Subject: Powered collection cart for medical waste

Hello,

We supply hospitals with waste-handling equipment and look after it on site. Porters still drag open trolleys from ward to ward. We want a powered cart that one person walks behind: a closed yellow bin that weighs each bag, prints its label and reads the ward's barcode. We expect to sell 150 a year. It is a mid-priced product: hospitals compare quotes, but a breakdown on the ward costs us more than a fair purchase price.

It carries 100 kg and at least 350 litres, weighed to 100 g. No bag should be lifted above 1.1 m. It must pass 900 mm ward doors, park in bays 1,600 mm deep, stay under 1,300 mm high so that porters see over it, and weigh no more than 200 kg empty.

It must keep a walking pace of at least 1 m/s up a 1:12 ramp with a full load, and last an 8-hour shift. After an emergency stop it must halt within 1.5 m going down that ramp, and stay there without power. One person must be able to push it away when the battery is flat. Nobody may be left pinned against a wall when reversing.

Porters lean on the handle, so allow for 500 N there, and for 250 N on an open lid. A lid must open with one gloved hand, 50 N at most.

The bin is hosed out daily and emptied through the wash bay's hose, 25 mm bore. Everything is wiped with chlorine disinfectant.

Our sites have chargers: 29.2 V, 8 A, with a round three-pin XLR plug, plus on pin 1, minus on pin 2, and pin 3 linked to minus in the plug. Charging must fit into a night, and the cart must not drive off while plugged in.

Our technicians must be able to change a drive or the battery on site with hand tools and a jack.

Regards,
Purchasing, hospital equipment

**Design reasoning**

**What the ramp and the porter ask for**

At the brief's limits the cart weighs 200 + 100 = 300 kg. On 1:12 its weight pulls back with 300 × 9.81 × 0.083 = 244 N. Rolling resistance, taken as 1.5%, adds 44 N. Two driven wheels of 200 mm share this: 288 / 2 × 0.1 = 14.4 N m each.

The other cases are 500 N down on a grip, 250 N at an open lid's edge, and the bin's 100 kg, which may all lie in one corner.

**Layout: where to drive, and what to weigh**

| Choice | Option | Result |
| --- | --- | --- |
| Drive | One driven, steered wheel | Needs 29 N m in one unit, plus a steering mechanism |
| | Two driven wheels in front | Lose load on a climb |
| | **Two driven wheels at the rear, two castors in front** | Gain load on a climb; unequal torque steers |
| Weighing | Whole cart | Up to 200 kg of dead mass, and the floor disturbs it |
| | Separate platform | Each bag is lifted twice |
| | **Bin on four load cells** | About 50 kg of dead mass |
| Bin | Moulded plastic | A large mould for 150 a year |
| | **Welded sheet** | No tooling; takes hinges and lid pivots anywhere |

The bin is 710 mm wide and 940 mm long. Its front slopes at 23.5°, from 817 to 1,000 mm high. Its side area of 0.623 m² times 0.708 m inside gives 441 litres, less about 20 for lids and pivot rails.

**Drives that climb, hold and let go**

Each wheel has a 200 W, 0.64 N m servo motor with a 25:1 planetary gearbox. At 94% efficiency that is 15 N m, against 14.4 needed. At 3,000 rpm the wheel turns at 120 rpm, or 1.26 m/s. A 20:1 gearbox would give only 12 N m; 40:1 would give only 0.79 m/s.

A spring-applied 1 N m brake on each motor gives 25 N m at the wheel. Holding on the ramp needs 12.2. Both brakes pull with 500 N, so the cart slows at (500 − 244) / 300 = 0.85 m/s². In the 0.1 s allowed for them to close it rolls 0.13 m and speeds up to 1.34 m/s, so it stops in 0.13 + 1.34² / (2 × 0.85) = 1.19 m.

A lever on the rear shelf lifts both brakes by Bowden cables. An index plunger locks it in either position, and its switch keeps the drives off while the brakes are lifted.

The gearbox doesn't carry the cart. The wheel's shaft runs in two 6005 bearings, 34 mm apart, in a turned housing. With about 850 N on a wheel, whose middle lies 36.5 mm beyond the outer bearing, that bearing takes 850 × 70.5 / 34 = 1.8 kN. The 25 mm shaft sees 31 N m there, or 20 MPa.

By estimate, the empty cart's weight holds the castors down with 580 N m. Both drives at their 40 N m peak lift with 375, and 500 N on the bar adds 65, so anti-tip wheels are left out.

**A bin that floats and stays put**

Bin and load come to about 150 kg. A 250 kg cell survives even if all of it stands on one corner. Each cell's tip lands on a machined anvil after 0.5 mm. Rubber mounts lie between cells and bin. Two 20 mm pins stand in 28 mm holes, so the bin's foot stops after 4 mm; the body is 8 to 10 mm away.

From both ends the floor falls 15 mm, at 1:28, to a trough with a ball valve; a 2 mm strip on each bearer carries its high edge. A level trough would keep a film of water, so two plates welded into it rise from the drain both ways at 1:50, the longer one by 12 of the trough's 25 mm. A 4 mm hole under each plate vents it for welding, and drips if a seam leaks. The hose tail ends at the left, about 190 mm over the floor. Lids rest on hollow silicone seals over gutters, which drain through the bin's sides.

**Lids, handle and reversing**

The lids hinge at the bin's outer ends and open like wings, so neither stands over the other's opening. Each weighs about 5 kg. Even with no help from its gas spring, the top lid, at 5.3 kg, needs only 5.3 × 9.81 × 0.23 / 0.329 = 36 N at the handle. A slotted stay stops each lid at 90°. With 250 N at the top lid's free edge it carries about 1.7 kN through 13.6 × 3 mm beside the slot: 42 MPa. Even three times that at the slot's end stays under 316L's yield, about 200 MPa.

The handlebar is a 22.2 × 2 mm steel tube, which standard throttles and grips fit. The weakest section is the 8 mm cable hole under the direction switch. With the 500 N right there it sees 50 N m on about 395 mm³, or 128 MPa; S235 yields at 235.

A belly button alone would miss someone who stands well off the middle. So a foam switching bar, 760 mm wide, crosses the rear at thigh height. It ends reversing, and once the brakes have stopped the cart, sends it 0.3 m forward. Reversing is held to 0.2 m/s. With a full load down the ramp, the cart rolls 0.2 × 0.1 = 0.020 m in the 0.1 s allowed for the brakes to close, while the drives hold its speed, then 0.2² / (2 × 0.85) = 0.024 m more. For these 44 mm the bar must give way; it is ordered with 55. A 90 mm belly button on the console does the same for a body bent over the bar. The stop button sits on the console's lid, ahead of the handlebar, where a pinned body can't latch it and block that escape.

**Power and cable routes**

The pack holds 25.6 V × 40 Ah = 1,024 Wh. A mean draw of 110 W over 8 hours takes 880 Wh. At 8 A it charges in about 5 hours plus the final taper. The socket's third pin bars driving while the plug is in.

The stop button and the brake release's switch sit in series. They feed the drivers' enable inputs, the contactor and the brakes. Cables run in a tray along the frame and up through grommets into a closed rear cabinet. The grommets stay open round the cables, so spray from below is to be tested. No electric cable crosses a lid's hinge.

**Pieces and how 150 a year are made**

| Pieces | Material | Process and what it asks |
| --- | --- | --- |
| Frame | S235 tube, 50 × 30 × 3 | Sawn, drilled, welded; square ends |
| Body | DC01, 1.5 mm | Laser, brake, weld; straight bends, seams open to the grinder |
| Bin, lids, stays | Stainless 316L, 1.2 mm walls, 1.5 mm floor, hood and lids, 3 mm stays | The same; butt joints inside, so that no lap holds dirt; hardened clinch nuts, made for stainless |
| Drive plates | S355, 8 mm | Laser, then bore and holes machined in one set-up |
| Bearing housings | Aluminium 6061 | Turned; both bearing seats in one chucking |
| Wheel shafts | C45 | Turned, broached, ground |
| Gear plate | Aluminium 5052, 6 mm | Laser, tapped |
| Handles, bushes, cable pin | Stainless 304 | Bent or turned |
| Bumpers, side strips | HDPE | Routed from sheet |
| Scanner cradle | PA12 | Printed; its pocket and hollow stem need no mould |

Motors, gearboxes, wheels, castors, cells, gas springs, valve, switching bar, battery, screen, printer and scanner are bought.

**Building and servicing it**

The frame is welded and coated, then takes drives, castors and cells. The body is lowered over it, then electrics, handlebar and console are fitted. The bin goes down over its pins, then the lids are hung and the front and rear panels screwed on, the rear one with the switching bar on it.

For a drive, the cart is jacked up, the leads and brake cable come off, and three M8 screws release the whole unit downward. The battery comes out through the rear panel; the switching bar comes off with it, and has enough spare lead to be unplugged behind it.

**Check against the brief**

- 100 kg: the cells meet it; bin floor and frame to be tested.
- 350 litres: met, about 420.
- Weighing to 100 g: to be tested. The cells give 1.5 µV for it.
- Bag lift 1.1 m: met from the sides, 1.0 m. The open front lid stands to about 1.2 m, so the cart isn't loaded over its nose.
- 900 mm door: met, 800 mm wide. The drain lever stands 11 mm further out, but only when open.
- 1,600 mm bay: met, 1,462 mm.
- 1,300 mm high: met, 1,138 mm with the scanner docked and the lids shut.
- 200 kg: to be weighed. The program assumes 150 kg; by estimate the pieces come to about 175.
- 1 m/s up 1:12: not shown. At 300 kg the 15 N m exceed the 14.4 by only 4%, on an assumed rolling resistance and efficiency. Both are to be measured, and a stronger motor chosen if the torque falls short.
- 8-hour shift: to be tested; the 110 W is an estimate.
- Stop in 1.5 m: met by calculation on a dry floor, 1.19 m, if the rear wheels grip with about 0.4, by estimate; wet floors to be tested, and the speed downhill cut if the wheels slide.
- Holding without power: met, 25 N m against 12.2.
- Pushing it when flat: to be tested, about 80 N expected.
- Reversing against a person: to be tested. The switching bar covers 760 of the cart's 800 mm and gives way for 55 mm, against 44 needed; its force on a body isn't known yet.
- 500 N on the handle: met for the bar under a single load, 128 MPa against 235; fatigue at its cable hole is to be worked out, clamps and sheet horns to be tested.
- 250 N on a lid: met for the stay; ribs and hinges to be tested.
- 50 N to open a lid: met by calculation, about 36 N when lifted slowly.
- Hosing and draining: 25 mm hose met. Floor and trough slope to the drain, but for a patch of about 32 × 43 mm round its hole, which must be wiped until the floor is dished there; that isn't in the model yet.
- Chlorine: to be tested. Powder-coated mild steel saves money over stainless, but rusts where it is scratched. So bin and lids are of stainless 316L under their yellow coat, with clinch nuts made for stainless, at a higher price. The gas springs inside the bin are still of painted and chromed steel, and must be changed for stainless ones. The body is of mild steel; may scratches on it be touched up instead?
- Charger and night charging: met. No driving when plugged in: wired for; the control software is to be tested.
- Service on site: to be tested. The rear panel has 16 screws, the price of a tight cabinet.
- Labels and barcodes: printer and scanner are fitted; their software is to be tested.
- Mid price: not costed; bought parts and welding are to be priced for 150 a year before release.

**A thigh against the bar**

The cart isn't released until the switching bar's force on a body has been measured, with 100 kg on board and down the ramp.

design.py (build123d, millimetres) builds the pieces and their assembly, and ends with product, the parts list, where each made piece names the folder of its shop programs. Its other words: bodies: what moves as one, the first standing still; joins: how the copies of a body hold; joints: a tree, each at 0 in the pose drawn; stops: copies that meet at the end of a range; loops: pins that close a linkage; couples: gears, screws, belts and cables; followers: pushed along until they touch; rolls: how it runs on the floor; cables: drawn only; order: each copy with the way it comes from, and how far; show: about six seconds of the product at work; along: threaded on before the wire is fixed; carries: the load of its use; yearly: how many are made in a year; spec: the ratings, loads, sizes and flows of such a product; drives: what moves each axis; tools: tool points with their payload. Part 1 of 5:

FILE: design.py
"""Powered medical-waste collection cart: a weighed bin in a wedge-shaped body, on two driven wheels and two castors."""

import math
from functools import cache

from build123d import *


# Sheet and plate
SHEET = 1.5  # skins; also their inner bend radius
EDGE_BREAK = 0.3  # on the skins' cut edges that a hand meets
BRACKET = 3  # brackets and bearers
BRACKET_RADIUS = 3
PLATE = 8  # tapped pads of the frame
CLEAR = {3: 3.4, 4: 4.5, 5: 5.5, 6: 6.6, 8: 9}  # clearance holes
CLINCH = {3: (4.2, 6.3, 1.5), 4: (5.4, 7.9, 2), 5: (6.4, 8.7, 2), 6: (8.7, 11, 4)}  # clinch nuts: hole, body, height
STANDOFF = {3: (4.2, 14), 5: (7.1, 12)}  # clinch standoffs: hole, length
GROMMET_HOLE, GLAND_HOLE = 30, 12.2
SLOPE = 23.5  # of the deck, the bin's front lid and the side strips
SIN, COS, TAN = (f(math.radians(SLOPE)) for f in (math.sin, math.cos, math.tan))

# Body
BODY_HALF = 385
NOSE_Y, NOSE_Z, NOSE_HALF = -105, 506, 324  # the deck's front edge
CORNER_ANGLE = 41  # of the cut-off corners
CHIN_Z, SKIRT_Z = 310, 140
SKIRT_LIP = 12
REAR_Y, HORN_Z, HORN_X = 1240, 1066, 352  # the horns carry the handlebar
WELL_HALF, WELL_Y, WELL_RADIUS = 365, (-10, 948), 14  # the deck's opening for the bin
DECK_END_Y = 975
BULKHEAD_Y = 950
SHELF_Z, SHELF_COLLAR = 900, (42, 38, 15)  # standpipe round its grommet: outside, bore, height
PANEL_SIZE, PANEL_Z, PANEL_EDGE, PANEL_LAP = (552, 168), 407, 6, 16  # service panel in the nose
DOOR_SIZE, DOOR_Z, DOOR_EDGE, DOOR_LAP = (650, 672), 549, 10, 25  # rear panel
DOOR_SCREWS_A_SIDE = 5
TAPE_T, TAPE_GAP, DESK_TAPE_W = 3, 2, 5  # foam under rear panel and console lid: thickness, as squeezed, width on the console
BUMPER_SIZE, BUMPER_RADIUS, BUMPER_Z, BUMPER_SCREWS = (552, 16, 16), 6, 274, (-204, 0, 204)  # it stands 2 proud of the panel's screws
REAR_BUMPER_Z = 175
BUMPER_BORE = (8.5, 9)  # counterbore: diameter, depth
REAR_BAR, REAR_BAR_RAIL, REAR_BAR_UP = (760, 90, 100), (740, 90, 8), 242  # switching bar's foam and rail: length, height, depth; over the rear panel's middle, between its screws
REAR_BAR_SCREWS, REAR_BAR_OUTLET = (540, 50), (150, 12, 10)  # the lead's outlet, set in sealant: place along the bar, diameter, length
STRIP_WIDTH, STRIP_HEIGHT, STRIP_RADIUS = 20, 15, 5
LONG_STRIP, SHORT_STRIP = (490, 425, 432, (-210, 0, 210)), (240, 700, 372, (-85, 85))  # length, middle y and z, screws
STRIP_PILOT = (3.2, 12.5)  # diameter, depth
CAP_AT, CAP_D, CAP_T, CAP_SLOT = (174, -54), 60, 3, (34, 3, 5)
CAP_THREAD, CAP_PITCH, CAP_SPIGOT = 42, 1.5, 17
CAP_COLLAR, CAP_NECK, CAP_SEAL = (43.2, 2.5), (39.1, 6), (39, 2.5)  # diameter and end of collar and groove; O-ring, squeezed 12% and fitted with silicone grease
CUP_D, CUP_DEPTH, CUP_FLOOR, CUP_MOUTH, CUP_LEAD, CUP_THREAD_END = 48, 30, 2, (43.5, 7), 0.6, 20  # charging well
CUP_RELIEF, CUP_BORE, SOCKET_HOLE = (42.5, 4), 40.4, 22.2  # XLR socket
CUP_DRAIN, CUP_DRAIN_AT = 4, (0, -17.5)  # at the lowest point of its floor
HATCH_AT, HATCH_SIZE, HATCH_RADIUS = (510, 220), (160, 110), 20  # the left wall's opening for the drain's spout and lever: middle y and z
TRIM_GRIP, TRIM_WALL = 8, 1.5  # edge trim round it

# Bin
BIN_HALF, BIN_LENGTH, BIN_FRONT_Z, BIN_TOP_Z = 355, 940, 817, 1000
BIN_WALL, BIN_HEM = 1.2, 3  # its four flat walls, and how far they reach below the floor and the bearers' tops
BIN_REST, BIN_FALL, TROUGH = 84, 12, (100, 50, 25)  # the floor rests on the bearers' inner edges, and falls from there to a trough: its width at top and bottom, and depth
BEARER_STRIP, BEARER_STRIP_Y = (10, 2), 23  # fills the gap under the floor's high edge: width, thickness; its middle from the bin's end
TROUGH_PLATE, TROUGH_VENTS = (16, 50), (-310, 100)  # the trough's plates start so far from the drain's middle, and rise 1 in so many; holes under them
TROUGH_PLATE_EDGE = ((0, 21.3), (25, 24.1), (120, 27), (620, 37))  # half their width along them, clear of the trough's bends
TROUGH_RADIUS = 8  # of the floor's bends, so that a brush reaches them
DRAIN_X, DRAIN_HOLE, NIPPLE = -258, 27, (26.9, 20.5, 60)  # weld nipple G3/4: outside, bore, length
ELBOW_ENDS, ELBOW_SOCKET = (28, 43), 33  # street elbow G3/4: from its middle to the female and the male end; the socket's outside
SPOUT_HEX, SPOUT_TAIL, SPOUT_HOSE, SPOUT_BARB, SPOUT_BARBS = 9, 40, 25, 26.8, 5  # hose tail G3/4, which ends outside the wall and inside the strips
BORDER, LID_HALF, LID_GAP = 22, 334, 2  # the seams' middles lie at BORDER from the hinge end and at LID_HALF
FRONT_LID, TOP_LID = 418, 464  # from seam to seam
LID_DEPTH, LID_OPEN = 15, 90
GASKET_BULB, GASKET_WALL, GASKET_SQUEEZE = 10, 0.7, 2.5  # hollow silicone, 8 N/m as squeezed: 3.7 (front) and 4.4 N m (top) at the hinge
GASKET_CLIP, GASKET_PINCH = (9, 1.5), 0.6  # its channel, which pinches the ledge's edge and pulls off for cleaning: depth, wall
GUTTER_OUT, GUTTER_IN = 7.5, 8  # from the seam
GUTTER_DRAIN, GUTTER_DRAIN_Y, GUTTER_SILL = (10, 8), 1, 0.2  # a tube through each side of the bin: outside, bore; from the hinge seam; over the ledge
HINGE_X, HINGE_SIZE, HINGE_LEAF, HINGE_KNUCKLE, HINGE_HOLES = (-296, 0, 296), 40, 3, 8, (24, 24)
HANDLE_AT, HANDLE_CENTRES, HANDLE_ROD, HANDLE_RISE, HANDLE_BEND = 329, 96, 8, 30, 12
HANDLE_TAP, HANDLE_TAP_DRILL = 10, (4.2, 12)  # M5
FOOT_D, FOOT_TOP_D, FOOT_H, FOOT_RIM, FOOT_FLOOR = 16, 11, 8, 2, 3
STIFFENER, HANDLE_SPACER = (50, 15), (12, 6)  # width and depth; outside and bore
BEARER, BEARER_Y = (700, 80, 25), (50, 890)
BIN_STOP_L = 60
SHOE_T, SHOE_D, SHOE_EYE, SHOE_REACH = 10, 56, 36, (55, 12)  # between mount and bearer; its ends' diameters; the stud's place, inward and toward the bin's middle
SHOE_SINK, SHOE_FLOAT, SINK_HEAD = (14, 27.3), (16, 20), 26.9  # hole and countersink for the mount's screw, and for the M8 stud, which floats 4 each way; head of ISO 10642 M12
BIN_STUD, BIN_WASHER = (8, 25, 9, 1), (28, 9, 3)  # ISO 13918 PT: thread, length, flange and its thickness; DIN 440 M8
STAY_LID, STAY_BIN = (60, -38), (200, -118)  # pivots of a stay, from the hinge seam
# Each gas spring lifts its lid from 22 (front) or 41 degrees (top) and damps its fall. Near shut it points almost at the hinge, and leaves 6.6 and 8.9 N m of weight on the gaskets
STRUT_LID, STRUT_BIN = (100, -22), (290, -136)  # its pivots, from the hinge seam
STAY_W, STAY_SLOT, STAY_BUSH = 28, 14.4, (14, 4, 22, 2)  # bush: diameter and length of spigot and flange
STUD_WASHER = (12, 6.4, 1.6)  # ISO 7089 M6: carries a ball stud's shoulder over its nut's hole
RIB_NOSE, RIB_EYE = (12, 11), 14  # length and depth over the gasket; metal round the pivot
PIVOT_RAIL_W, PIVOT_RAIL_T, PIVOT_RAIL_EDGE = 64, 2, 20  # width, thickness, top edge over the pivots

# Frame
RAIL_W, RAIL_H, RAIL_WALL, RAIL_RADIUS = 30, 50, 3, 6
RAIL_X, CROSS_HALF, CROSS_Y, TIE_Y = 221, 368, (35, 1205), (470, 905)
RAIL_HOLE, VENT_HOLE = 14, 4  # over the screws' tips; to vent the ties
MOUNT_X, MOUNT_PAD, MOUNT_BRACKET = 348, (40, 30), (60, 35, 15)  # bracket: width, height, reach past the screw
MOUNT_HOLE = 13  # the body floats 2.5 each way on its M8 screws, under large washers, and is centred on the bin's pins
CASTOR_X, CASTOR_PAD = 285, (150, 100)
CELL_SIZE, CELL_END, CELL_HOLES, CELL_HOLE = (32, 130, 32), 12.7, (76.2, 101.6), 13  # shear beam of the H8C pattern, M12; holes: from the load hole
CELL_PAD_T, CELL_SEAT, CELL_RELIEF = 11.5, 60, 3  # the cell's seat starts so far from the load hole
CELL_TRAVEL = 0.5  # its tip lands on the pad's anvil at 140% of the rated load
CELL_WASHER = (24, 13, 2.5)  # ISO 7089 M12
RUBBER_D, RUBBER_H, RUBBER_PLATE, RUBBER_STUD, RUBBER_TAP = 60, 30, 3, 25, 12  # mount between cell and bin, M12: 450 N/mm upright, 75 sideways
PIN_X, PIN_D, PIN_TIP, PIN_HEADROOM = 100, 20, (8, 8), 8  # pins that guide the bin down and stop it sideways; tip: diameter, length
PIN_PLAY = 4  # all round: the bin swings 1.5 in a hard stop, and at 4 a cell feels 300 N sideways
TRAY_SIZE, TRAY_Y, TRAY_TIES = (40, 20), (-5, 915), (8, 300, 600, 870)  # cable tray
ANCHOR_W, ANCHOR_Y, ANCHOR_Z, ANCHOR_TIE_Z = 260, (-39, -21, -11), (22, 60), 45  # strain relief over the floor's grommets: toe, heel and front from their middles; knee and top
LOOP_W, LOOP_BAND, LOOP_SLOT = 21, (4.8, 1.3), (3.3, 6)  # a cable tie's loop, its section, and the slots for it
FLOOR_GROMMETS = ((-100, 1007), (0, 1007), (100, 1007))
GUARD_W, GUARD_T, GUARD_Z, GUARD_LEGS = 100, 2, (30, 100, 200), (80, 30)  # foot guard behind a drive wheel: its lower edge, knee and top; its legs' depth below the knee and at the top

# Wheel drives; lengths run outward from the gearbox's face
AXLE_Y, WHEEL_D, WHEEL_W, RATIO = 1060, 200, 50, 25
DRIVE_PLATE_W, DRIVE_PLATE_R, DRIVE_PLATE_TOP = 140, 52, 107
DRIVE_BOLTS, RAIL_SLEEVE, SLEEVE_HOLE = (-50, 0, 50), (16, 9, 32), 16.2  # along the rail; crush sleeve: outside, bore, length
PILOT_D, PILOT_L, GEARBOX_PCD, HOUSING_PCD = 50, 4, 70, 76  # 60 mm servo flange
PILOT_RELIEF = (50.2, 3.5)  # diameter, depth: the gearbox is centred by its shaft alone
HOUSING_FLANGE, HOUSING_FLANGE_T, HOUSING_D, HOUSING_END, HOUSING_BORE = 96, 10, 57, 65, 43
BEARING_BORE, BEARING_D, BEARING_W, BEARING_AT = 25, 47, 12, (13, 47)  # 6005; the seats are k5 and H7
CLIP_GROOVE, CLIP_SLOT, CLIP_T = 49.5, 1.85, 1.75  # DIN 472
COLLAR_D, COLLAR_T, HUB_AT, HUB_L = 31, 4, 67, 45
SHAFT_PLAY, SHAFT_THREAD, SHAFT_PITCH, SHAFT_END, SHAFT_RELIEF = 0.02, 16, 1.5, 141, (13.7, 4)
WHEEL_WASHER = (40, 17, 6)  # DIN 7349
OUTPUT_D, OUTPUT_END, SOCKET_DEPTH, CHIP_ROOM = 14, 35, 34, (19.5, 37, 41)  # the broach's chip room: diameter, start, end
WHEEL_KEY, WHEEL_KEY_SEAT = (32, 8, 7), (4, 3.3)  # DIN 6885: length, width, height; depth in shaft and hub
MOTOR_KEY, MOTOR_KEY_SEAT, OUTPUT_KEY_AT, INPUT_KEY_AT = (20, 5, 5), (3, 2.3), 23, -63
FRAME_SIZE, GEARBOX_L, MOTOR_L, MOTOR_FLANGE, TAIL_D = 60, 80, 70, 7, 8
BRAKE_L, ENCODER_D, ENCODER_L = 32, 50, 20
MOTOR_PLUGS, MOTOR_PLUG_H = {"phases": (-102, 18), "encoder": (-122, 12), "brake": (-138, 12)}, 12  # sealed and keyed: place, diameter
YOKE, YOKE_PIN, YOKE_ARM, YOKE_THROW = (66, 3, 10), 6, 52, 10  # the brake's hand release: inner width, thickness, breadth; trunnion; cable from the axis; degrees
BOWDEN_D, BOWDEN_WIRE, ADJUSTER_D = 5, 1.6, 9

# Electrics
BATTERY_SIZE, BATTERY_Y, BATTERY_POSTS, BATTERY_RIM = (330, 175, 180), 1132, ((-120, -55), (120, -55)), 16  # plus, minus
STRAP_W, STRAP_SCREW_X, STRAP_END = 40, 187, 13
STRAP_PAD, STRAP_PAD_X, STRAP_GAP = (20, 3), 150, 2  # foam: length and thickness; squeezed to the gap
GEAR_SIZE, GEAR_T, GEAR_Z, GEAR_HOLES = (520, 390), 6, 645, (490, 360)
DRIVER_AT, DRIVER_SIZE, DRIVER_HOLES = ((-165, -85), (165, -85)), (100, 130, 33), (112, 100)
FUSE_AT, BRANCH_FUSE_AT, DIODE_AT, RESISTOR_AT, FUSE_HOLES, FUSE_STUDS = (45, -140), (-8, -140), (-8, -40), (-45, 22), 70, 36
CONTACTOR_AT, CONTACTOR_HOLES, CONTACTOR_STUDS = (45, -30), 54, 20
BUS_AT, BUS_HOLES, BUS_STUDS = (-45, -100), 130, (-45, -15, 15, 45)
BOARD_T, BOARD_HOLE, PLUG_H = 1.6, 3.2, 7
CONTROL_AT, CONTROL_SIZE, CONTROL_HOLES, CONTROL_MIDDLE = (0, 125), (160, 100), (150, 90), ((13, -33), (-1, 33))
CONTROL_PLUGS = {"right brake": (-62, -40), "right driver": (-46, -40), "scale": (-26, -40), "supply": (0, -40), "coil": (24, -40), "left driver": (44, -40), "left brake": (62, -40),
                 "key": (-58, 40), "direction": (-38, 40), "screen": (-16, 40), "printer": (10, 40), "stop": (23, 40), "release": (36, 40), "throttle": (57, 40), "dock": (-70, 20),
                 "charger": (62, 6), "inhibit": (62, -6), "steering": (-70, 4), "belly": (-70, -8), "bar": (62, 20), "precharge": (-46, -23)}
BOX_AT, BOX_SIZE, BOX_LID, BOX_WALL, BOX_RADIUS = (-90, -15, 425), (160, 80, 48), 10, 3, 6  # the scale board's sealed box: the middle of its back; its base, and its lid's height
BOX_SEAL, BOX_SEAL_GAP, BOX_SCREWS, BOX_INSERT = 2, 1.6, (148, 68), 12  # the seal's thickness, free and squeezed; depth of the M4 inserts
BOX_FEET, BOX_FOOT, BOX_BOSS = 176, (16, 24, 4), (8, 8, 6)  # its feet's holes apart; a foot; a boss for the board: diameter, height, depth of its M3 insert
GLAND_PITCH, GLAND_Z = 27, 35  # five glands in its underside: apart, and from its back
SCALE_BRACKET_W, SCALE_BRACKET_HEAD = 110, (196, 40)
SCALE_UP, SCALE_SIZE, SCALE_HOLES = 5, (124, 50), (81, 40)  # the board: over the box's middle
SCALE_PLUGS = {name: (k * GLAND_PITCH, -14) for k, name in enumerate(("left front", "left rear", "out", "right rear", "right front"), -2)}

# Console and handlebar
CONSOLE_HALF, CONSOLE_Y, CONSOLE_Z, CONSOLE_TILT, CONSOLE_EAVE = 190, (1000, 1215), 1078, 10, 4
CLEAT_W, CLEAT_LEG, CLEAT_SCREWS, CLEAT_Z = 124, 12, 98, (1028, 1012)
CONSOLE_SCREWS, CONSOLE_SCREWS_Y, SHELF_GROMMET = (320, 120), 1090, (0, 1120)
SCREEN_AT, SCREEN_BEZEL, SCREEN_BODY, SCREEN_HOLES = (72, 92), (212, 148), (186, 134, 32), (200, 120)
PRINTER_AT, PRINTER_BEZEL, PRINTER_BODY, PRINTER_HOLES = (-101, 62), (100, 84), (76, 76, 55), (90, 60)
BEZEL_T, LABEL_SIZE = 3, (56, 30)
ROLL_D, ROLL_AT = 40, (0, 15, -28)
SWITCH_HOLE, SWITCH_NOTCH = 22.3, (3.2, 3.6)  # IEC 60947-5-1
STOP_AT = (-132, 160)  # on the console's lid, behind the printer and ahead of the bar, where no body that presses the belly button touches it
BELLY_AT, STEERING_AT, KEY_SWITCH_AT = (0, 962), (160, 992), (1090, 945)  # on the console's back; the key in its side
USB_X = 24  # second socket under screen and printer
BAR_D, BAR_WALL, BAR_Y, BAR_Z, BAR_HOLES = 22.2, 2, 1190, 1025, (30, 208)  # 7/8 inch handlebar
BAR_GROMMET = (11, 5, 6.5, 1.5)  # outside, bore, length, lip
BAR_COLLAR = (34, 6, 26, 5)  # flange diameter and length, spigot diameter and length
GRIP_D, POD_D, POD_X, POD_L, ROCKER_THROW = 32, 48, 306, 24, 24
SADDLE_SIZE, SADDLE_CAP_H, SADDLE_GAP, SADDLE_STUDS, SADDLE_SCREWS, SADDLE_DROP = (52, 32, 20), 20, 1, 38, 18, 22
SADDLE_BORE, SADDLE_TAP, SADDLE_TAP_DRILL = (11, 8), 12, (4.2, 15)  # counterbore for M6; M5 thread's depth and its hole
THROTTLE_GLAND = (1125, 1030)
SCANNER_AT, SCANNER_SIZE, SCANNER_Z = (302, 1008), (72, 23, 168), 970
WINDOW_SIZE, WINDOW_Z, WINDOW_FRAME, WINDOW_RISE, SCANNER_SCREWS = (44, 22), 139, 5, 2, (35, 100)  # on the scanner's back; its screws: apart, height
CRADLE_WALL, CRADLE_PLAY, CRADLE_TOP_Z, CRADLE_FOOT, CRADLE_SCREWS, CRADLE_RIBS = 2.5, 0.5, 1036, (22, 7), 50, (15, 5)
DOCK = (12, 16, 14)  # charging contacts in the pocket's floor: barrel, flange, length
CRADLE_FLOOR, CRADLE_DRAINS, CRADLE_DRAIN = 3, 40, (12, 4)  # two slots level with the floor: apart, size

# Brake release, on the shelf and away from the grips; lengths run forward from its pivot, and inward from its bracket
RELEASE_AT, RELEASE_RISE = (-322, 1095), 42  # the pivot, and its height over the shelf
RELEASE_W, RELEASE_THROW = 26, 20  # the lever's width; degrees up from level
RELEASE_PULL, RELEASE_TRIP, RELEASE_LOCK = 26, 48, 80  # to the cable pin, which pulls 9 mm, to the switch's plunger and to the index plunger
RELEASE_BRACKET, RELEASE_FOOT, RELEASE_SCREWS = (16, 96, 38), 34, (-5, 56)  # the bracket's reach behind and over the pivot, its front end, and its top there; its foot's width and screws
PIVOT_SCREW, PIVOT_HEAD, PIVOT_THREAD, PIVOT_WASHER = (8, 10), (13, 5.5), (6, 11, 4.58, 2.6), (16, 8.4, 1.6)  # ISO 7379: diameter and length of shoulder, head, thread and neck; nylon washer
PIVOT_BORE, PIVOT_HOLE = 8.1, 6.1  # in the lever and the bracket
CABLE_PIN, CABLE_PIN_TIGHT, CABLE_PIN_LEAD, CABLE_PIN_SLOT = (6, 40), 0.03, 0.2, 7  # diameter and length; how much larger its seat is, and smaller its pilot; its slot's width
CABLE_GROOVE, CABLES_APART = (4.2, 2), 32  # for a wire's loop: diameter, width
ADJUSTER_THREAD, ADJUSTER_HEAD, ADJUSTER_CUP, ADJUSTER_BORE, ADJUSTER_DROP = 30, 12, 8, 2.5, 16  # M6; its head hangs so far under the shelf's top
RELEASE_LEAD = (27, 57)  # the switch's lead rises, and enters its gland, so far behind the pivot

# Index plunger, as sold
PLUNGER_D = 12  # body's thread
PLUNGER_PITCH = 1.5  # thread pitch, fine
PLUNGER_PIN = 6  # pin diameter, hardened
PLUNGER_TRAVEL = 6  # the pin stands out by, and draws back by
PLUNGER_THREAD = 20  # thread length under the hexagon
PLUNGER_HEX = (14, 7)  # across flats, height
PLUNGER_KNOB = (25, 24)  # diameter, height
PLUNGER_GAP = 0.6  # from the thread's end to the bracket

# Sealed microswitch V3 with a potted lead, as sold
TRIP_SIZE = (27.8, 15.9, 10.3)  # body
TRIP_HOLES, TRIP_HOLE = ((-11.1, 5.15), (11.1, -5.15)), 3.1
TRIP_PLUNGER = (6.3, 10.75)  # its top when free, from the body's middle
TRIP_TRAVEL, TRIP_PRESSED = 2.2, 1.9  # it switches at 1.2

# Swivel castor 125, as sold
CASTOR_D = 125  # wheel diameter
CASTOR_W = 37  # tread width
CASTOR_H = 155  # total height, floor to plate top
CASTOR_PL = 100  # plate length
CASTOR_PW = 85  # plate width
CASTOR_PT = 3  # plate thickness
CASTOR_HX = 80  # bolt holes apart, along the plate's length
CASTOR_HY = 60  # bolt holes apart, along its width
CASTOR_HOLE = 9  # bolt hole
CASTOR_OFF = 38  # axle behind the swivel axis
CASTOR_HUB = 44  # hub length, between the fork's legs
CASTOR_AXLE = 10  # axle bolt
CASTOR_T = 3  # fork sheet thickness
CASTOR_RACE = 64  # diameter of the swivel bearing
CASTOR_RH = 11  # height of the swivel bearing

# Round XLR socket without a latch, as sold: the plug is only pushed in, and stands 27 proud of the deck
SOCKET_THREAD = 22  # thread, pitch 1 mm
SOCKET_L = 22  # length behind the flange
SOCKET_FLANGE = (27, 2.5)  # diameter, thickness
SOCKET_BORE = 19.2  # takes the plug's shell
SOCKET_INSERT = (15.6, 15)  # diameter, and depth of the gap round it
SOCKET_CONTACTS = ((4.05, 0), (-4.05, 0), (0, 3.8))  # minus (contact 2), plus (1), inhibit (3), as on 24 V mobility chargers; IEC 61076-2-103
SOCKET_CONTACT = (3.2, 2.4)  # outside, bore
SOCKET_CUP = 5  # length of the solder cups
SOCKET_NUT = (27, 3)  # across flats, thickness

# Ball valve G3/4, as sold
VALVE_D = 26.441  # thread, major diameter
VALVE_PITCH = 1.814  # thread, pitch
VALVE_BORE = 20  # bore
VALVE_L = 62  # length, end to end
VALVE_DEEP = 14  # depth of the female thread
VALVE_AF = 32  # hexagon, across flats
VALVE_BALL = 28  # ball diameter
VALVE_STEM = 8  # stem diameter
VALVE_H = 48  # from the pipe's axis to the handle's top
VALVE_REACH = 92  # from the stem's axis to the lever's end

# Gas spring 6/15, as sold
GAS_SPRING_L = 365  # length extended, between the balls' middles
GAS_SPRING_STROKE = 150  # stroke
GAS_SPRING_ROD = 6  # rod diameter
GAS_SPRING_TUBE = 15  # tube diameter
GAS_SPRING_BODY = 180  # tube length
GAS_SPRING_BALL = 8  # ball diameter
GAS_SPRING_RISE = 9  # ball's middle above the bracket
GAS_SPRING_HEAD = 13  # socket's outer diameter
GAS_SPRING_SHANK = 8  # socket's shank diameter
GAS_SPRING_END = 16  # ball's middle to the shank's end
GAS_SPRING_TH = 6  # stud's thread
GAS_SPRING_TL = 10  # length of the stud's thread
GAS_SPRING_HEX = 8  # across the stud's flats

# Emergency stop button, as sold
STOP_D = 22  # threaded body in the hole
STOP_COLLAR = 29.5  # collar diameter
STOP_COLLAR_H = 11  # collar height
STOP_HEAD = 40  # mushroom head diameter
STOP_HEAD_H = 19  # head height
STOP_RISE = 39  # head's top above the panel, without a key
STOP_TRAVEL = 5  # travel to the latch
STOP_KEY_D = 0  # lock barrel in the head, 0 for twist release
STOP_PANEL = 2  # panel thickness that it is drawn for
STOP_MAX_PANEL = 5  # thickest panel
STOP_NUT = 29  # fixing ring diameter
STOP_NUT_H = 6  # fixing ring height
STOP_DEEP = 47  # depth behind the panel's front, without solder tabs
STOP_BLOCK_W = 10  # width of one contact block
STOP_BLOCK_L = 38  # length of the contact blocks
STOP_BLOCKS = 2  # contact blocks side by side
STOP_SCREW = 5.5  # head of a terminal screw, turned from behind (0: solder tabs)
STOP_TERM_W = 0  # solder tab's width (0: screw terminals)
STOP_TERM_T = 0  # solder tab's thickness
STOP_TERM_L = 0  # solder tab's length

# Key switch, as sold
KEY_SWITCH_BEZEL = 30  # bezel diameter
KEY_SWITCH_RIM = 9  # bezel height above the panel
KEY_SWITCH_FACE = 19  # diameter of the turning part in the bezel
KEY_SWITCH_TALL = 42  # highest point above the panel
KEY_SWITCH_DRAWN = 45
KEY_SWITCH_PANEL = 2  # panel thickness that the nut is drawn for
KEY_SWITCH_BLOCKS = 1  # contact blocks, side by side
KEY_SWITCH_DEPTH = 45  # depth behind the panel's front, without wires

# Belly button, on the stop button's body, and thumb lever for steering, as sold
BELLY_HEAD, BELLY_HEAD_H, BELLY_RISE = 90, 16, 46  # the head stands 5 proud of the rear bumper
STEERING_BEZEL, STEERING_DEEP, STEERING_AXLE, STEERING_STEM, STEERING_PAD, STEERING_RISE, STEERING_THROW = (28, 4), 24, (6, 12), 5, (18, 6), 22, 20

# Worked out from these
UP = (Align.CENTER, Align.CENTER, Align.MIN)
DOWN = (Align.CENTER, Align.CENTER, Align.MAX)
SIDES = (-1, 1)
TURN = 2 * SHEET  # what a square bend takes off each leg
CASTOR_HOLES = (CASTOR_HX, CASTOR_HY)
FRAME_Z0 = CASTOR_H + PLATE
FRAME_Z = FRAME_Z0 + RAIL_H
FLOOR_Z = FRAME_Z + SHEET
CELL_Z = FRAME_Z + CELL_PAD_T + CELL_SIZE[2]
SHOE_Z = CELL_Z + CELL_WASHER[2] + RUBBER_H
BIN_FLOOR_Z = SHOE_Z + SHOE_T + BRACKET
TROUGH_Z = BIN_FLOOR_Z - BIN_FALL - TROUGH[2]
PLATE_X = RAIL_X + RAIL_W / 2
INNER_X, INNER_Y = BODY_HALF - SHEET, NOSE_Y + SHEET
CORNER_TAN = math.tan(math.radians(CORNER_ANGLE))
CORNER_SETBACK = SHEET * math.tan(math.radians(CORNER_ANGLE / 2))
FOLD_X = NOSE_HALF - CORNER_SETBACK
CORNER_Y = INNER_Y + (INNER_X - FOLD_X) * CORNER_TAN
CHIN_FOOT = (INNER_X - TURN / CORNER_TAN, CORNER_Y - TURN, SKIRT_Z)
CHIN_LENGTH = math.hypot(CHIN_FOOT[1] - INNER_Y, CHIN_Z - SKIRT_Z)
HORN_Y = NOSE_Y + (HORN_Z - SHEET - NOSE_Z + SHEET / COS) / TAN
CREASE_Y = (BIN_TOP_Z - BIN_FRONT_Z) / TAN
BULB_Z = GASKET_CLIP[1] - 0.5 + GASKET_BULB / 2  # its middle, over the ledge
LEDGE_Z = -LID_DEPTH + GASKET_SQUEEZE - GASKET_BULB / 2 - BULB_Z
GUTTER_Z = LEDGE_Z - SHEET
GUTTER_DRAIN_AT, GUTTER_DRAIN_L = (GUTTER_DRAIN_Y, LEDGE_Z + GUTTER_SILL + GUTTER_DRAIN[1] / 2), BIN_HALF - LID_HALF - GUTTER_OUT
STAY_SHUT = math.dist(STAY_LID, STAY_BIN)
STAY_OPEN = (Vector(STAY_LID[0], STAY_LID[1] - HINGE_KNUCKLE / 2).rotate(Axis.Z, LID_OPEN) + Vector(0, HINGE_KNUCKLE / 2) - Vector(STAY_BIN)).length
PIVOTS = {-1: (STRUT_LID, STRUT_BIN), 1: (STAY_LID, STAY_BIN)}  # by side of a lid
STRUT_X = HINGE_X[-1] - BRACKET / 2  # the lids' ribs run in under the outer hinges
GEAR_Y = BULKHEAD_Y + STANDOFF[5][1] + GEAR_T
TILT_SIN, TILT_COS = math.sin(math.radians(CONSOLE_TILT)), math.cos(math.radians(CONSOLE_TILT))

DECK = Plane((0, NOSE_Y, NOSE_Z - SHEET / COS), (1, 0, 0), (0, -SIN, COS))  # its underside
CHIN = Plane((0, INNER_Y, CHIN_Z), (1, 0, 0), (0, SKIRT_Z - CHIN_Z, INNER_Y - CHIN_FOOT[1]))  # its inner face
FRONT_SEAM = Plane((0, BORDER * COS, BIN_FRONT_Z + BORDER * SIN), (1, 0, 0), (0, -SIN, COS))
TOP_SEAM = Plane((0, BIN_LENGTH - BORDER, BIN_TOP_Z), (-1, 0, 0), (0, 0, 1))
SEAMS = (FRONT_SEAM, TOP_SEAM)
FRONT_PIVOT, TOP_PIVOT = (seam.from_local_coords((0, *STAY_BIN)) for seam in SEAMS)
PIVOT_LINE = Plane(FRONT_PIVOT, TOP_PIVOT - FRONT_PIVOT, (1, 0, 0))
HUBS = [Plane((s * PLATE_X, AXLE_Y, WHEEL_D / 2), (0, 1, 0), (s, 0, 0)) for s in SIDES]
GEAR = Plane((0, GEAR_Y, GEAR_Z), (-1, 0, 0), (0, 1, 0))  # the gear plate's face
CONTROL = Plane(GEAR.from_local_coords((*CONTROL_AT, STANDOFF[3][1] - GEAR_T)), GEAR.x_dir, GEAR.z_dir)
SCALE_BOX = Plane(BOX_AT, (1, 0, 0), (0, -1, 0))
SCALE = Plane(SCALE_BOX.from_local_coords((0, SCALE_UP, BOX_BOSS[1])), SCALE_BOX.x_dir, SCALE_BOX.z_dir)
RELEASE = Plane((*RELEASE_AT, SHELF_Z + RELEASE_RISE), (0, 1, 0), (1, 0, 0))  # the bracket's inner face, y up
DESK = Plane((0, CONSOLE_Y[0], CONSOLE_Z), (1, 0, 0), (0, TILT_SIN, TILT_COS))  # the console lid's underside
CAP_ALONG = (CAP_AT[1] - NOSE_Y) / COS + SHEET * TAN
CUP = Plane(DECK.from_local_coords((CAP_AT[0], CAP_ALONG, 0)), DECK.x_dir, DECK.z_dir)
BUMPER_DOWN = -(CHIN_Z - BUMPER_Z) * CHIN_LENGTH / (CHIN_Z - SKIRT_Z)


def grid(size, at=(0, 0)):
    """The four corners of a rectangle of holes."""
    return [(at[0] + i * size[0] / 2, at[1] + j * size[1] / 2) for i in SIDES for j in SIDES]


def ring(diameter, count, start=0):
    return [(diameter / 2 * math.cos(a := math.radians(start + 360 * k / count)), diameter / 2 * math.sin(a)) for k in range(count)]


def on_lever(radius, angle=0):
    """A place on the brake release, so many degrees up from level."""
    return -radius * math.cos(math.radians(angle)), radius * math.sin(math.radians(angle))


def deck_z(y):
    """Height of the deck's underside."""
    return DECK.origin.Z + (y - NOSE_Y) * TAN


def desk_z(y, below=0.0):
    """Height of the console lid's underside, or of a plane so far below it."""
    return CONSOLE_Z - ((y - CONSOLE_Y[0]) * TILT_SIN + below) / TILT_COS


PANEL_SCREWS = [(i * (PANEL_SIZE[0] / 2 - PANEL_EDGE), j * (PANEL_SIZE[1] / 2 - PANEL_EDGE)) for i in (-1, 0, 1) for j in SIDES]
DOOR_STEPS = [2 * k / (DOOR_SCREWS_A_SIDE - 1) - 1 for k in range(DOOR_SCREWS_A_SIDE)]
DOOR_SCREWS = [(i * (DOOR_SIZE[0] / 2 - DOOR_EDGE), j * (DOOR_SIZE[1] / 2 - DOOR_EDGE)) for i in DOOR_STEPS for j in DOOR_STEPS if 1 in (abs(i), abs(j))]
REAR_BAR_HOLES = grid(REAR_BAR_SCREWS)
HINGE_SCREWS = [x + s * HINGE_HOLES[0] / 2 for x in HINGE_X for s in SIDES]
HANDLE_SCREWS = [(s * HANDLE_CENTRES / 2, HANDLE_AT) for s in SIDES]
CELLS = [(s * RAIL_X, y, way) for y, way in ((BEARER_Y[0], 1), (BEARER_Y[-1], -1)) for s in SIDES]
PINS = [(PIN_X, y) for y in (CROSS_Y[0], TIE_Y[1])]
# The body's front pads lie on their cross rail; the rear ones lie against theirs, flush under the cabinet's floor. x, y, the pad's top and the bracket's foot
MOUNTS = [(s * MOUNT_X, *mount) for mount in ((CROSS_Y[0], FRAME_Z + PLATE, FRAME_Z + PLATE), (CROSS_Y[1] - (RAIL_W + MOUNT_PAD[1]) / 2, FRAME_Z, FLOOR_Z)) for s in SIDES]
GRIP_X = CONSOLE_HALF + BAR_COLLAR[1]
BIN_STUDS = [(x - math.copysign(SHOE_REACH[0], x), y + way * SHOE_REACH[1]) for x, y, way in CELLS]
BOX_FOOT_HOLES = [(s * BOX_FEET / 2, 0) for s in SIDES]
BOX_BOSSES = grid(SCALE_HOLES, (0, SCALE_UP))
CABLE_PIN_AT, LEVER_MIDDLE = on_lever(RELEASE_PULL, -RELEASE_THROW / 2), PIVOT_WASHER[2] + PLATE / 2
WIRES = [(CABLE_PIN_AT[0], LEVER_MIDDLE + s * CABLES_APART / 2) for s in SIDES]  # along and across the lever
RELEASE_FOOT_HOLES = [(-along, WIRES[1][1]) for along in RELEASE_SCREWS]
ADJUSTERS, RELEASE_BOLTS = ([(RELEASE_AT[0] + across, RELEASE_AT[1] + along) for along, across in spots] for spots in (WIRES, RELEASE_FOOT_HOLES))
TRIP_AT = (-RELEASE_TRIP - TRIP_PLUNGER[0], TRIP_PRESSED - RELEASE_W / 2 - TRIP_PLUNGER[1])
TRIP_TAPS = [(TRIP_AT[0] + x, TRIP_AT[1] + y) for x, y in TRIP_HOLES]
SHELF_GLANDS = [SCANNER_AT, (RELEASE_AT[0] + TRIP_SIZE[2] / 2, RELEASE_AT[1] + RELEASE_LEAD[1])]
SHELF_SCREWS = grid(CONSOLE_SCREWS, (0, CONSOLE_SCREWS_Y))
CRADLE_DEPTH = SCANNER_SIZE[1] + 2 * (CRADLE_PLAY + CRADLE_WALL)
CRADLE_HOLES = [(s * CRADLE_SCREWS / 2, (CRADLE_DEPTH + CRADLE_FOOT[0]) / 2) for s in SIDES]
SADDLE_HOLES = [(s * SADDLE_SCREWS / 2, -SADDLE_DROP) for s in SIDES]
UPRIGHT_UNITS = ((FUSE_AT, FUSE_HOLES), (BRANCH_FUSE_AT, FUSE_HOLES), (DIODE_AT, FUSE_HOLES), (RESISTOR_AT, FUSE_HOLES), (BUS_AT, BUS_HOLES))
GEAR_TAPS = [*(p for at in DRIVER_AT for p in grid(DRIVER_HOLES, at)), *((at[0], at[1] + s * pitch / 2) for at, pitch in UPRIGHT_UNITS for s in SIDES),
             *((CONTACTOR_AT[0] + s * CONTACTOR_HOLES / 2, CONTACTOR_AT[1]) for s in SIDES)]
CONTROL_POSTS = [*grid(CONTROL_HOLES), *CONTROL_MIDDLE]
GEAR_POSTS = [(CONTROL_AT[0] + x, CONTROL_AT[1] + y) for x, y in CONTROL_POSTS]
DESK_TAPS = grid(SCREEN_HOLES, SCREEN_AT) + grid(PRINTER_HOLES, PRINTER_AT)


# Features that many pieces use

def rod(diameter, start, end, mode=Mode.ADD):
    """A round boss or bore along z."""
    with Locations((0, 0, min(start, end))):
        Cylinder(diameter / 2, abs(end - start), align=UP, mode=mode)


def turned(*profile):
    """Revolves a profile of (diameter, z) about z."""
    with BuildSketch(Plane.XZ) as half:
        Polygon(*[(d / 2, z) for d, z in profile], align=None)
    revolve(half.sketch, Axis.Z)


def pierce(plane, diameter, spots, depth):
    """Holes from the plane, along its normal."""
    with BuildSketch(plane) as holes:
        with Locations(*spots):
            Circle(diameter / 2)
    extrude(holes.sketch, depth, dir=plane.z_dir, mode=Mode.SUBTRACT)


def hexagon(flats, start, end):
    """A hexagonal prism along z."""
    with BuildSketch(Plane.XY.offset(start)) as section:
        RegularPolygon(flats / 2, 6, major_radius=False)
    extrude(section.sketch, end - start)


def folded(plane, middle_line, width, thick=SHEET, radius=SHEET):
    """A strip that is bent along its middle line, and centred on the plane."""
    with BuildSketch(plane) as section:
        with BuildLine():
            FilletPolyline(*middle_line, radius=radius + thick / 2)
        trace(line_width=thick)
    extrude(section.sketch, width / 2, dir=plane.z_dir, both=True)


def flange(face, start, end, angle, outline, ears=0.0, thick=SHEET):
    """Bends a flange off the edge from start to end of the sheet that stands on the plane face and lies left of that edge; a positive angle folds it along the normal.
    outline: its flat length, or its far corners in space, from the start's side. ears: how far it stands out past the bend at both ends."""
    first, last = face.from_local_coords(start), face.from_local_coords(end)
    along, length = (last - first).normalized(), (last - first).length
    axis = Axis(first + face.z_dir * 2 * thick, -along) if angle > 0 else Axis(first - face.z_dir * thick, along)
    with BuildSketch(Plane(first, along, along.cross(face.z_dir))) as edge:
        Rectangle(length, thick, align=Align.MIN)
    revolve(edge.sketch, axis, abs(angle))
    leg = Plane(axis.position + (last - axis.position).rotate(Axis((0, 0, 0), axis.direction), abs(angle)), -along, face.z_dir.rotate(Axis((0, 0, 0), axis.direction), abs(angle)))
    far = [(length + ears, outline), (-ears, outline)] if isinstance(outline, (int, float)) else [tuple(leg.to_local_coords(Vector(p)))[:2] for p in outline]
    with BuildSketch(leg) as flat:
        Polygon((-ears, 0), (length + ears, 0), *far, align=None)
    extrude(flat.sketch, thick, dir=leg.z_dir)


def pan(face, half, front, back, height, angle=90):
    """A rectangular sheet with four flanges; the sizes are the outer ones."""
    corners = [(-half + TURN, front + TURN), (half - TURN, front + TURN), (half - TURN, back - TURN), (-half + TURN, back - TURN)]
    with BuildSketch(face) as base:
        Polygon(*corners, align=None)
    extrude(base.sketch, SHEET, dir=face.z_dir)
    for start, end in zip(corners, corners[1:] + corners[:1]):
        flange(face, start, end, angle, height - TURN, ears=SHEET - 0.2)


def channel(length, width, depth, thick=SHEET, radius=SHEET):
    """A channel along x, with its back on z = 0 and its legs down."""
    y = (width - thick) / 2
    folded(Plane.YZ, [(-y, -depth), (-y, -thick / 2), (y, -thick / 2), (y, -depth)], length, thick, radius)


def cut_edges(sheet, *outward, longer_than=0):
    """The cut edges of a sheet's flats that face outward, without its bend lines and round holes."""
    bend_lines = sheet.faces().filter_by(GeomType.CYLINDER).edges().filter_by(GeomType.LINE)
    flats = [face for face in sheet.faces().filter_by(GeomType.PLANE) if face.area > SHEET * face.outer_wire().length]
    return [edge for face in flats if any(face.normal_at().dot(Vector(way)) > 0 for way in outward)
            for edge in face.edges() if edge.length > longer_than and not edge.is_closed and edge not in bend_lines]


def tie_slots(plane, spots):
    """A pair of slots for a cable tie at each spot; the cables run along the plane's y."""
    with BuildSketch(plane) as slots:
        with Locations(*spots):
            with GridLocations(LOOP_W + LOOP_BAND[1], 0, 2, 1):
                SlotOverall(*LOOP_SLOT[::-1], rotation=90)
    extrude(slots.sketch, SHEET, dir=plane.z_dir, mode=Mode.SUBTRACT)


def box_tube(length):
    """Frame tube along x, standing on z = 0."""
    with BuildSketch(Plane.YZ) as section:
        with Locations((0, RAIL_H / 2)):
            RectangleRounded(RAIL_W, RAIL_H, RAIL_RADIUS)
            RectangleRounded(RAIL_W - 2 * RAIL_WALL, RAIL_H - 2 * RAIL_WALL, RAIL_RADIUS - RAIL_WALL, mode=Mode.SUBTRACT)
    extrude(section.sketch, length / 2, both=True)


def key_seat(shaft, key, depth, at):
    """A closed keyway on the +x side of a shaft along z."""
    with BuildSketch(Plane((shaft / 2 - depth, 0, at), (0, 0, 1), (1, 0, 0))) as slot:
        SlotOverall(key[0], key[1])
    extrude(slot.sketch, depth + 1, mode=Mode.SUBTRACT)


def keyway(shaft, key, depth, start, end):
    """An open keyway on the +x side of a bore along z."""
    with Locations((0, 0, start)):
        Box(shaft / 2 + depth, key[1], end - start, align=(Align.MIN, Align.CENTER, Align.MIN), mode=Mode.SUBTRACT)


# Frame: welded from tube and tapped pads

RAIL_LENGTH, RAIL_Y = CROSS_Y[1] - CROSS_Y[0] - RAIL_W, sum(CROSS_Y) / 2
RAIL_HOLES = [y + way * h - RAIL_Y for x, y, way in CELLS if x > 0 for h in CELL_HOLES]
SLEEVE_HOLES = [(AXLE_Y + y - RAIL_Y, RAIL_H / 2) for y in DRIVE_BOLTS]
DRIVE_TAPS = [(y, FRAME_Z0 + RAIL_H / 2 - WHEEL_D / 2) for y in DRIVE_BOLTS]
TIE_LENGTH = 2 * RAIL_X - RAIL_W


def make_side_rail():
    with BuildPart() as rail:
        box_tube(RAIL_LENGTH)
        pierce(Plane.XY.offset(RAIL_H - RAIL_WALL), RAIL_HOLE, [(x, 0) for x in RAIL_HOLES], RAIL_WALL)
        pierce(Plane.XZ.offset(-RAIL_W / 2), SLEEVE_HOLE, SLEEVE_HOLES, RAIL_W)
    return rail.part


def make_rail_sleeve():
    """Welded through a side rail and ground flush outside, so that a drive's screw doesn't crush the tube."""
    return make_tube(*RAIL_SLEEVE)


def make_cross_rail():
    with BuildPart() as rail:
        box_tube(2 * CROSS_HALF)
        pierce(Plane.XY.offset(RAIL_H - RAIL_WALL), RAIL_HOLE, [(s * MOUNT_X, 0) for s in SIDES], RAIL_WALL)
    return rail.part


def make_tie_rail():
    with BuildPart() as rail:
        box_tube(TIE_LENGTH)
        pierce(Plane.XY, VENT_HOLE, [(0, 0)], RAIL_WALL)
    return rail.part


def tapped_pad(size, holes):
    with BuildPart() as pad:
        with BuildSketch():
            RectangleRounded(*size, 4)
            with Locations(*holes):
                Circle(8 / 2, mode=Mode.SUBTRACT)  # M8
        extrude(amount=PLATE)
    return pad.part


CELL_PAD_HOLES = [(0, y) for y in CELL_HOLES]
PIN_L = BIN_FLOOR_Z - BRACKET - PIN_HEADROOM - FRAME_Z


def make_castor_pad():
    return tapped_pad(CASTOR_PAD, grid(CASTOR_HOLES))


def make_cell_pad():
    """Has the cell's outline, so that the cell is lined up by its flanks. Seat and overload anvil are milled in one set-up."""
    width, length, _ = CELL_SIZE
    with BuildPart() as pad:
        with Locations((0, -CELL_END, 0)):
            Box(width, length, CELL_PAD_T, align=(Align.CENTER, Align.MIN, Align.MIN))
        for start, depth in ((-CELL_END, CELL_TRAVEL), (CELL_END, CELL_RELIEF)):
            with Locations((0, start, CELL_PAD_T)):
                Box(width, CELL_SEAT - start, depth, align=(Align.CENTER, Align.MIN, Align.MAX), mode=Mode.SUBTRACT)
        pierce(Plane.XY, 12, CELL_PAD_HOLES, CELL_PAD_T)  # M12
    return pad.part


def make_bin_pin():
    """Stands clear of the bin in use, and takes a collision off the cells."""
    with BuildPart() as pin:
        turned((0, 0), (PIN_D, 0), (PIN_D, PIN_L - PIN_TIP[1]), (PIN_TIP[0], PIN_L), (0, PIN_L))
    return pin.part


def make_body_pad():
    return tapped_pad(MOUNT_PAD, [(0, 0)])


def make_foot_guard():
    """Hangs from the rear cross rail and wraps a drive wheel's rear, so that it pushes a shoe away before the tread can nip it."""
    (low, knee, top), (deep, shallow) = GUARD_Z, GUARD_LEGS
    length = top - low
    with BuildPart() as guard:
        channel(length, GUARD_W, deep, GUARD_T, GUARD_T)
        with BuildSketch(Plane.XZ) as side:
            Polygon((-length / 2, 1), (-length / 2, -deep), (knee - low - length / 2, -deep), (length / 2, -shallow), (length / 2, 1), align=None)
            fillet(side.vertices().group_by(Axis.Y)[0], 15)
        extrude(amount=GUARD_W, both=True, mode=Mode.INTERSECT)
    return guard.part


def make_drive_plate():
    """Carries the gearbox on one machined face and the bearing housing, which its bore centres, on the other. With three screws out, the whole drive drops out under the skirt."""
    shoulder = FRAME_Z0 - WHEEL_D / 2
    with BuildPart() as plate:
        with BuildSketch() as outline:
            with BuildLine():
                Polyline((DRIVE_PLATE_R, 0), (DRIVE_PLATE_W / 2, shoulder), (DRIVE_PLATE_W / 2, DRIVE_PLATE_TOP), (-DRIVE_PLATE_W / 2, DRIVE_PLATE_TOP),
                         (-DRIVE_PLATE_W / 2, shoulder), (-DRIVE_PLATE_R, 0))
                CenterArc((0, 0), DRIVE_PLATE_R, 180, 180)
            make_face()
            fillet(outline.vertices().group_by(Axis.Y)[-1], 4)
            Circle(PILOT_D / 2, mode=Mode.SUBTRACT)  # H7
        extrude(amount=PLATE)
        rod(PILOT_RELIEF[0], 0, PILOT_RELIEF[1], Mode.SUBTRACT)
        pierce(Plane.XY, CLEAR[5], ring(GEARBOX_PCD, 4, 45), PLATE)
        pierce(Plane.XY, 8, ring(HOUSING_PCD, 4) + DRIVE_TAPS, PLATE)  # M8
    return plate.part


def make_cable_tray():
    with BuildPart() as tray:
        channel(TRAY_Y[1] - TRAY_Y[0], *TRAY_SIZE)
        tie_slots(Plane((0, 0, 0), (0, 1, 0), (0, 0, -1)), [(0, y - sum(TRAY_Y) / 2) for y in TRAY_TIES])
    return tray.part


def make_cable_anchor():
    """Leans over the floor's grommets; the cables that come up are tied to it."""
    (toe, heel, front), (knee, top), half = ANCHOR_Y, ANCHOR_Z, SHEET / 2
    with BuildPart() as anchor:
        folded(Plane.YZ, [(toe, half), (heel, half), (front + half, knee), (front + half, top)], ANCHOR_W)
        tie_slots(Plane.XZ.offset(-front - SHEET), [(x, ANCHOR_TIE_Z) for x, y in FLOOR_GROMMETS])
    return anchor.part

def make_scale_bracket():
    """Holds the scale's box behind the service panel."""
    y, top = BOX_AT[1] + BRACKET / 2 - CROSS_Y[0], BOX_AT[2] - FRAME_Z
    back = Plane.XZ.offset(-y - BRACKET / 2)
    with BuildPart() as bracket:
        folded(Plane.YZ, [(RAIL_W / 2 - RAIL_RADIUS, BRACKET / 2), (y, BRACKET / 2), (y, top)], SCALE_BRACKET_W, BRACKET, BRACKET_RADIUS)
        with BuildSketch(back):
            with Locations((0, top)):
                RectangleRounded(*SCALE_BRACKET_HEAD, 5)
        extrude(amount=BRACKET)
        pierce(back, CLINCH[4][0], [(x, top) for x, z in BOX_FOOT_HOLES], BRACKET)
    return bracket.part


def box_rim(start, end):
    """The wall of the scale's box, with a post for a lid screw in each corner."""
    with BuildSketch(Plane.XY.offset(start)) as rim:
        RectangleRounded(*BOX_SIZE[:2], BOX_RADIUS)
        Rectangle(BOX_SIZE[0] - 2 * BOX_WALL, BOX_SIZE[1] - 2 * BOX_WALL, mode=Mode.SUBTRACT)
        with Locations(*grid(BOX_SCREWS)):
            RectangleRounded(2 * BOX_RADIUS - 1, 2 * BOX_RADIUS - 1, BOX_RADIUS - 1)
        RectangleRounded(*BOX_SIZE[:2], BOX_RADIUS, mode=Mode.INTERSECT)
    extrude(rim.sketch, end - start)


def make_scale_box():
    """Its glands point down, so that water runs off the cables."""
    (boss, rise, insert), (length, width, thick) = BOX_BOSS, BOX_FOOT
    with BuildPart() as box:
        with BuildSketch():
            RectangleRounded(*BOX_SIZE[:2], BOX_RADIUS)
        extrude(amount=BOX_WALL)
        box_rim(BOX_WALL, BOX_SIZE[2])
        with Locations(*BOX_FOOT_HOLES):
            Box(length, width, thick, align=UP)
        with Locations(*BOX_BOSSES):
            Cylinder(boss / 2, rise, align=UP)
        pierce(Plane.XY, CLEAR[4], BOX_FOOT_HOLES, thick)
        pierce(Plane.XY.offset(rise - insert), 3, BOX_BOSSES, insert)  # M3
        pierce(Plane.XY.offset(BOX_SIZE[2] - BOX_INSERT), 4, grid(BOX_SCREWS), BOX_INSERT)  # M4
        pierce(Plane.XZ.offset(BOX_SIZE[1] / 2 - BOX_WALL), GLAND_HOLE, [(x, GLAND_Z) for x, y in SCALE_PLUGS.values()], BOX_WALL)
    return box.part


def make_scale_box_seal():
    with BuildPart() as seal:
        box_rim(0, BOX_SEAL)
        pierce(Plane.XY, CLEAR[4], grid(BOX_SCREWS), BOX_SEAL)
    return seal.part


def make_scale_box_lid():
    with BuildPart() as cover:
        with BuildSketch(Plane.XY.offset(BOX_LID)):
            RectangleRounded(*BOX_SIZE[:2], BOX_RADIUS)
        extrude(amount=-BOX_WALL)
        box_rim(0, BOX_LID - BOX_WALL)
        pierce(Plane.XY, CLEAR[4], grid(BOX_SCREWS), BOX_LID)
    return cover.part


def make_cabinet_floor():
    """Welded into the body all round; lies on the frame's rails."""
    with BuildPart() as floor:
        with Locations((0, BULKHEAD_Y, 0)):
            Box(2 * INNER_X, REAR_Y - SHEET - BULKHEAD_Y, SHEET, align=(Align.CENTER, Align.MIN, Align.MIN))
        pierce(Plane.XY, GROMMET_HOLE, FLOOR_GROMMETS, SHEET)
        pierce(Plane.XY, CLINCH[6][0], [(s * STRAP_SCREW_X, BATTERY_Y) for s in SIDES], SHEET)
        pierce(Plane.XY, MOUNT_HOLE, [mount[:2] for mount in MOUNTS[2:]], SHEET)
    return floor.part


def make_battery_tray():
    half, deep = BATTERY_SIZE[0] / 2 + SHEET + 1, BATTERY_SIZE[1] / 2 + SHEET + 1
    with BuildPart() as tray:
        pan(Plane.XY, half, -deep, deep, BATTERY_RIM)
    return tray.part


def make_battery_strap():
    x, top, end = BATTERY_SIZE[0] / 2 + 5, SHEET + BATTERY_SIZE[2] + STRAP_GAP + SHEET / 2, STRAP_SCREW_X + STRAP_END
    with BuildPart() as strap:
        folded(Plane.XZ, [(-end, SHEET / 2), (-x, SHEET / 2), (-x, top), (x, top), (x, SHEET / 2), (end, SHEET / 2)], STRAP_W)
        pierce(Plane.XY, CLEAR[6], [(s * STRAP_SCREW_X, 0) for s in SIDES], SHEET)
    return strap.part


def make_strap_pad():
    with BuildPart() as pad:
        Box(STRAP_PAD[0], STRAP_W, STRAP_PAD[1], align=DOWN)
    return pad.part


def make_gear_plate():
    """Carries drivers, contactor, fuses, charge diode, precharge resistor, minus bar and control board; their 25 W leave through 1.5 m2 of cabinet wall."""
    with BuildPart() as plate:
        with BuildSketch():
            RectangleRounded(*GEAR_SIZE, 6)
        extrude(amount=GEAR_T)
        pierce(Plane.XY, CLEAR[5], grid(GEAR_HOLES), GEAR_T)
        pierce(Plane.XY, STANDOFF[3][0], GEAR_POSTS, GEAR_T)
        pierce(Plane.XY, 4, GEAR_TAPS, GEAR_T)  # M4
    return plate.part


def circuit_board(size, holes):
    with BuildPart() as board:
        with BuildSketch():
            Rectangle(*size)
        extrude(amount=BOARD_T)
        pierce(Plane.XY, BOARD_HOLE, holes, BOARD_T)
    return board.part


def make_control_board():
    return circuit_board(CONTROL_SIZE, CONTROL_POSTS)


def make_scale_board():
    return circuit_board(SCALE_SIZE, grid(SCALE_HOLES))


# Wheel drives

CLIP_AT = BEARING_AT[1] + BEARING_W
KEY_AT = HUB_AT + HUB_L / 2
SHAFT_START, SHAFT_SHOULDER = BEARING_AT[0] - COLLAR_T, HUB_AT + HUB_L - 1
MOTOR_END = -GEARBOX_L - MOTOR_L
BRAKE_END, YOKE_AT = MOTOR_END - BRAKE_L, MOTOR_END - BRAKE_L / 2
ENCODER_END = BRAKE_END - ENCODER_L


def make_bearing_housing():
    """The inner bearing stops on the shoulder, the outer one on the circlip; both have rubber seals (2RS)."""
    start, pilot, flange_end = PLATE - PILOT_L, PILOT_D - SHAFT_PLAY, PLATE + HOUSING_FLANGE_T
    with BuildPart() as housing:
        turned((HOUSING_BORE, start), (pilot - 1, start), (pilot, start + 0.5), (pilot, PLATE), (HOUSING_FLANGE - 1, PLATE), (HOUSING_FLANGE, PLATE + 0.5), (HOUSING_FLANGE, flange_end),
               (HOUSING_D, flange_end), (HOUSING_D, HOUSING_END - 0.5), (HOUSING_D - 1, HOUSING_END), (BEARING_D + 2, HOUSING_END), (BEARING_D, HOUSING_END - 1),
               (BEARING_D, BEARING_AT[0]), (HOUSING_BORE, BEARING_AT[0]))
        rod(CLIP_GROOVE, CLIP_AT, CLIP_AT + CLIP_SLOT, Mode.SUBTRACT)
        pierce(Plane.XY.offset(PLATE), CLEAR[5], ring(GEARBOX_PCD, 4, 45), HOUSING_FLANGE_T)
        pierce(Plane.XY.offset(PLATE), CLEAR[8], ring(HOUSING_PCD, 4), HOUSING_FLANGE_T)
    return housing.part


def make_wheel_shaft():
    """Its hollow end takes the gearbox's keyed shaft; the nut draws wheel, spacers and bearings against its collar."""
    seat, floor, relief = BEARING_BORE - SHAFT_PLAY, SHAFT_START + SOCKET_DEPTH, SHAFT_SHOULDER + SHAFT_RELIEF[1]
    with BuildPart() as shaft:
        turned((0, floor), (OUTPUT_D - 0.5, floor), (OUTPUT_D - 0.5, CHIP_ROOM[2]), (OUTPUT_D, CHIP_ROOM[2]), (OUTPUT_D, SHAFT_START + 0.5), (OUTPUT_D + 1, SHAFT_START),
               (COLLAR_D - 1, SHAFT_START), (COLLAR_D, SHAFT_START + 0.5), (COLLAR_D, BEARING_AT[0]),
               (BEARING_BORE, BEARING_AT[0]), (BEARING_BORE, CLIP_AT), (seat, CLIP_AT + 1), (seat, SHAFT_SHOULDER - 1), (seat - 2, SHAFT_SHOULDER), (SHAFT_RELIEF[0], SHAFT_SHOULDER),
               (SHAFT_RELIEF[0], relief), (SHAFT_THREAD, relief), (SHAFT_THREAD, SHAFT_END - 1.5), (SHAFT_THREAD - 3, SHAFT_END), (0, SHAFT_END))
        rod(*CHIP_ROOM, Mode.SUBTRACT)
        keyway(OUTPUT_D, MOTOR_KEY, MOTOR_KEY_SEAT[1], SHAFT_START, CHIP_ROOM[1])
        key_seat(BEARING_BORE, WHEEL_KEY, WHEEL_KEY_SEAT[0], KEY_AT)
    return shaft.part


SPACER_BORE, SLEEVE_EDGE = BEARING_BORE + 0.2, 0.3
BEARING_SPACER, WHEEL_SPACER = BEARING_AT[1] - BEARING_AT[0] - BEARING_W, HUB_AT - CLIP_AT


def sleeve(outer, bore, length):
    with BuildPart() as tube:
        rod(outer, 0, length)
        rod(bore, 0, length, Mode.SUBTRACT)
        chamfer(tube.edges().filter_by(GeomType.CIRCLE), SLEEVE_EDGE)
    return tube.part


def make_bearing_spacer():
    return sleeve(COLLAR_D, SPACER_BORE, BEARING_SPACER)


def make_wheel_spacer():
    return sleeve(COLLAR_D, SPACER_BORE, WHEEL_SPACER)
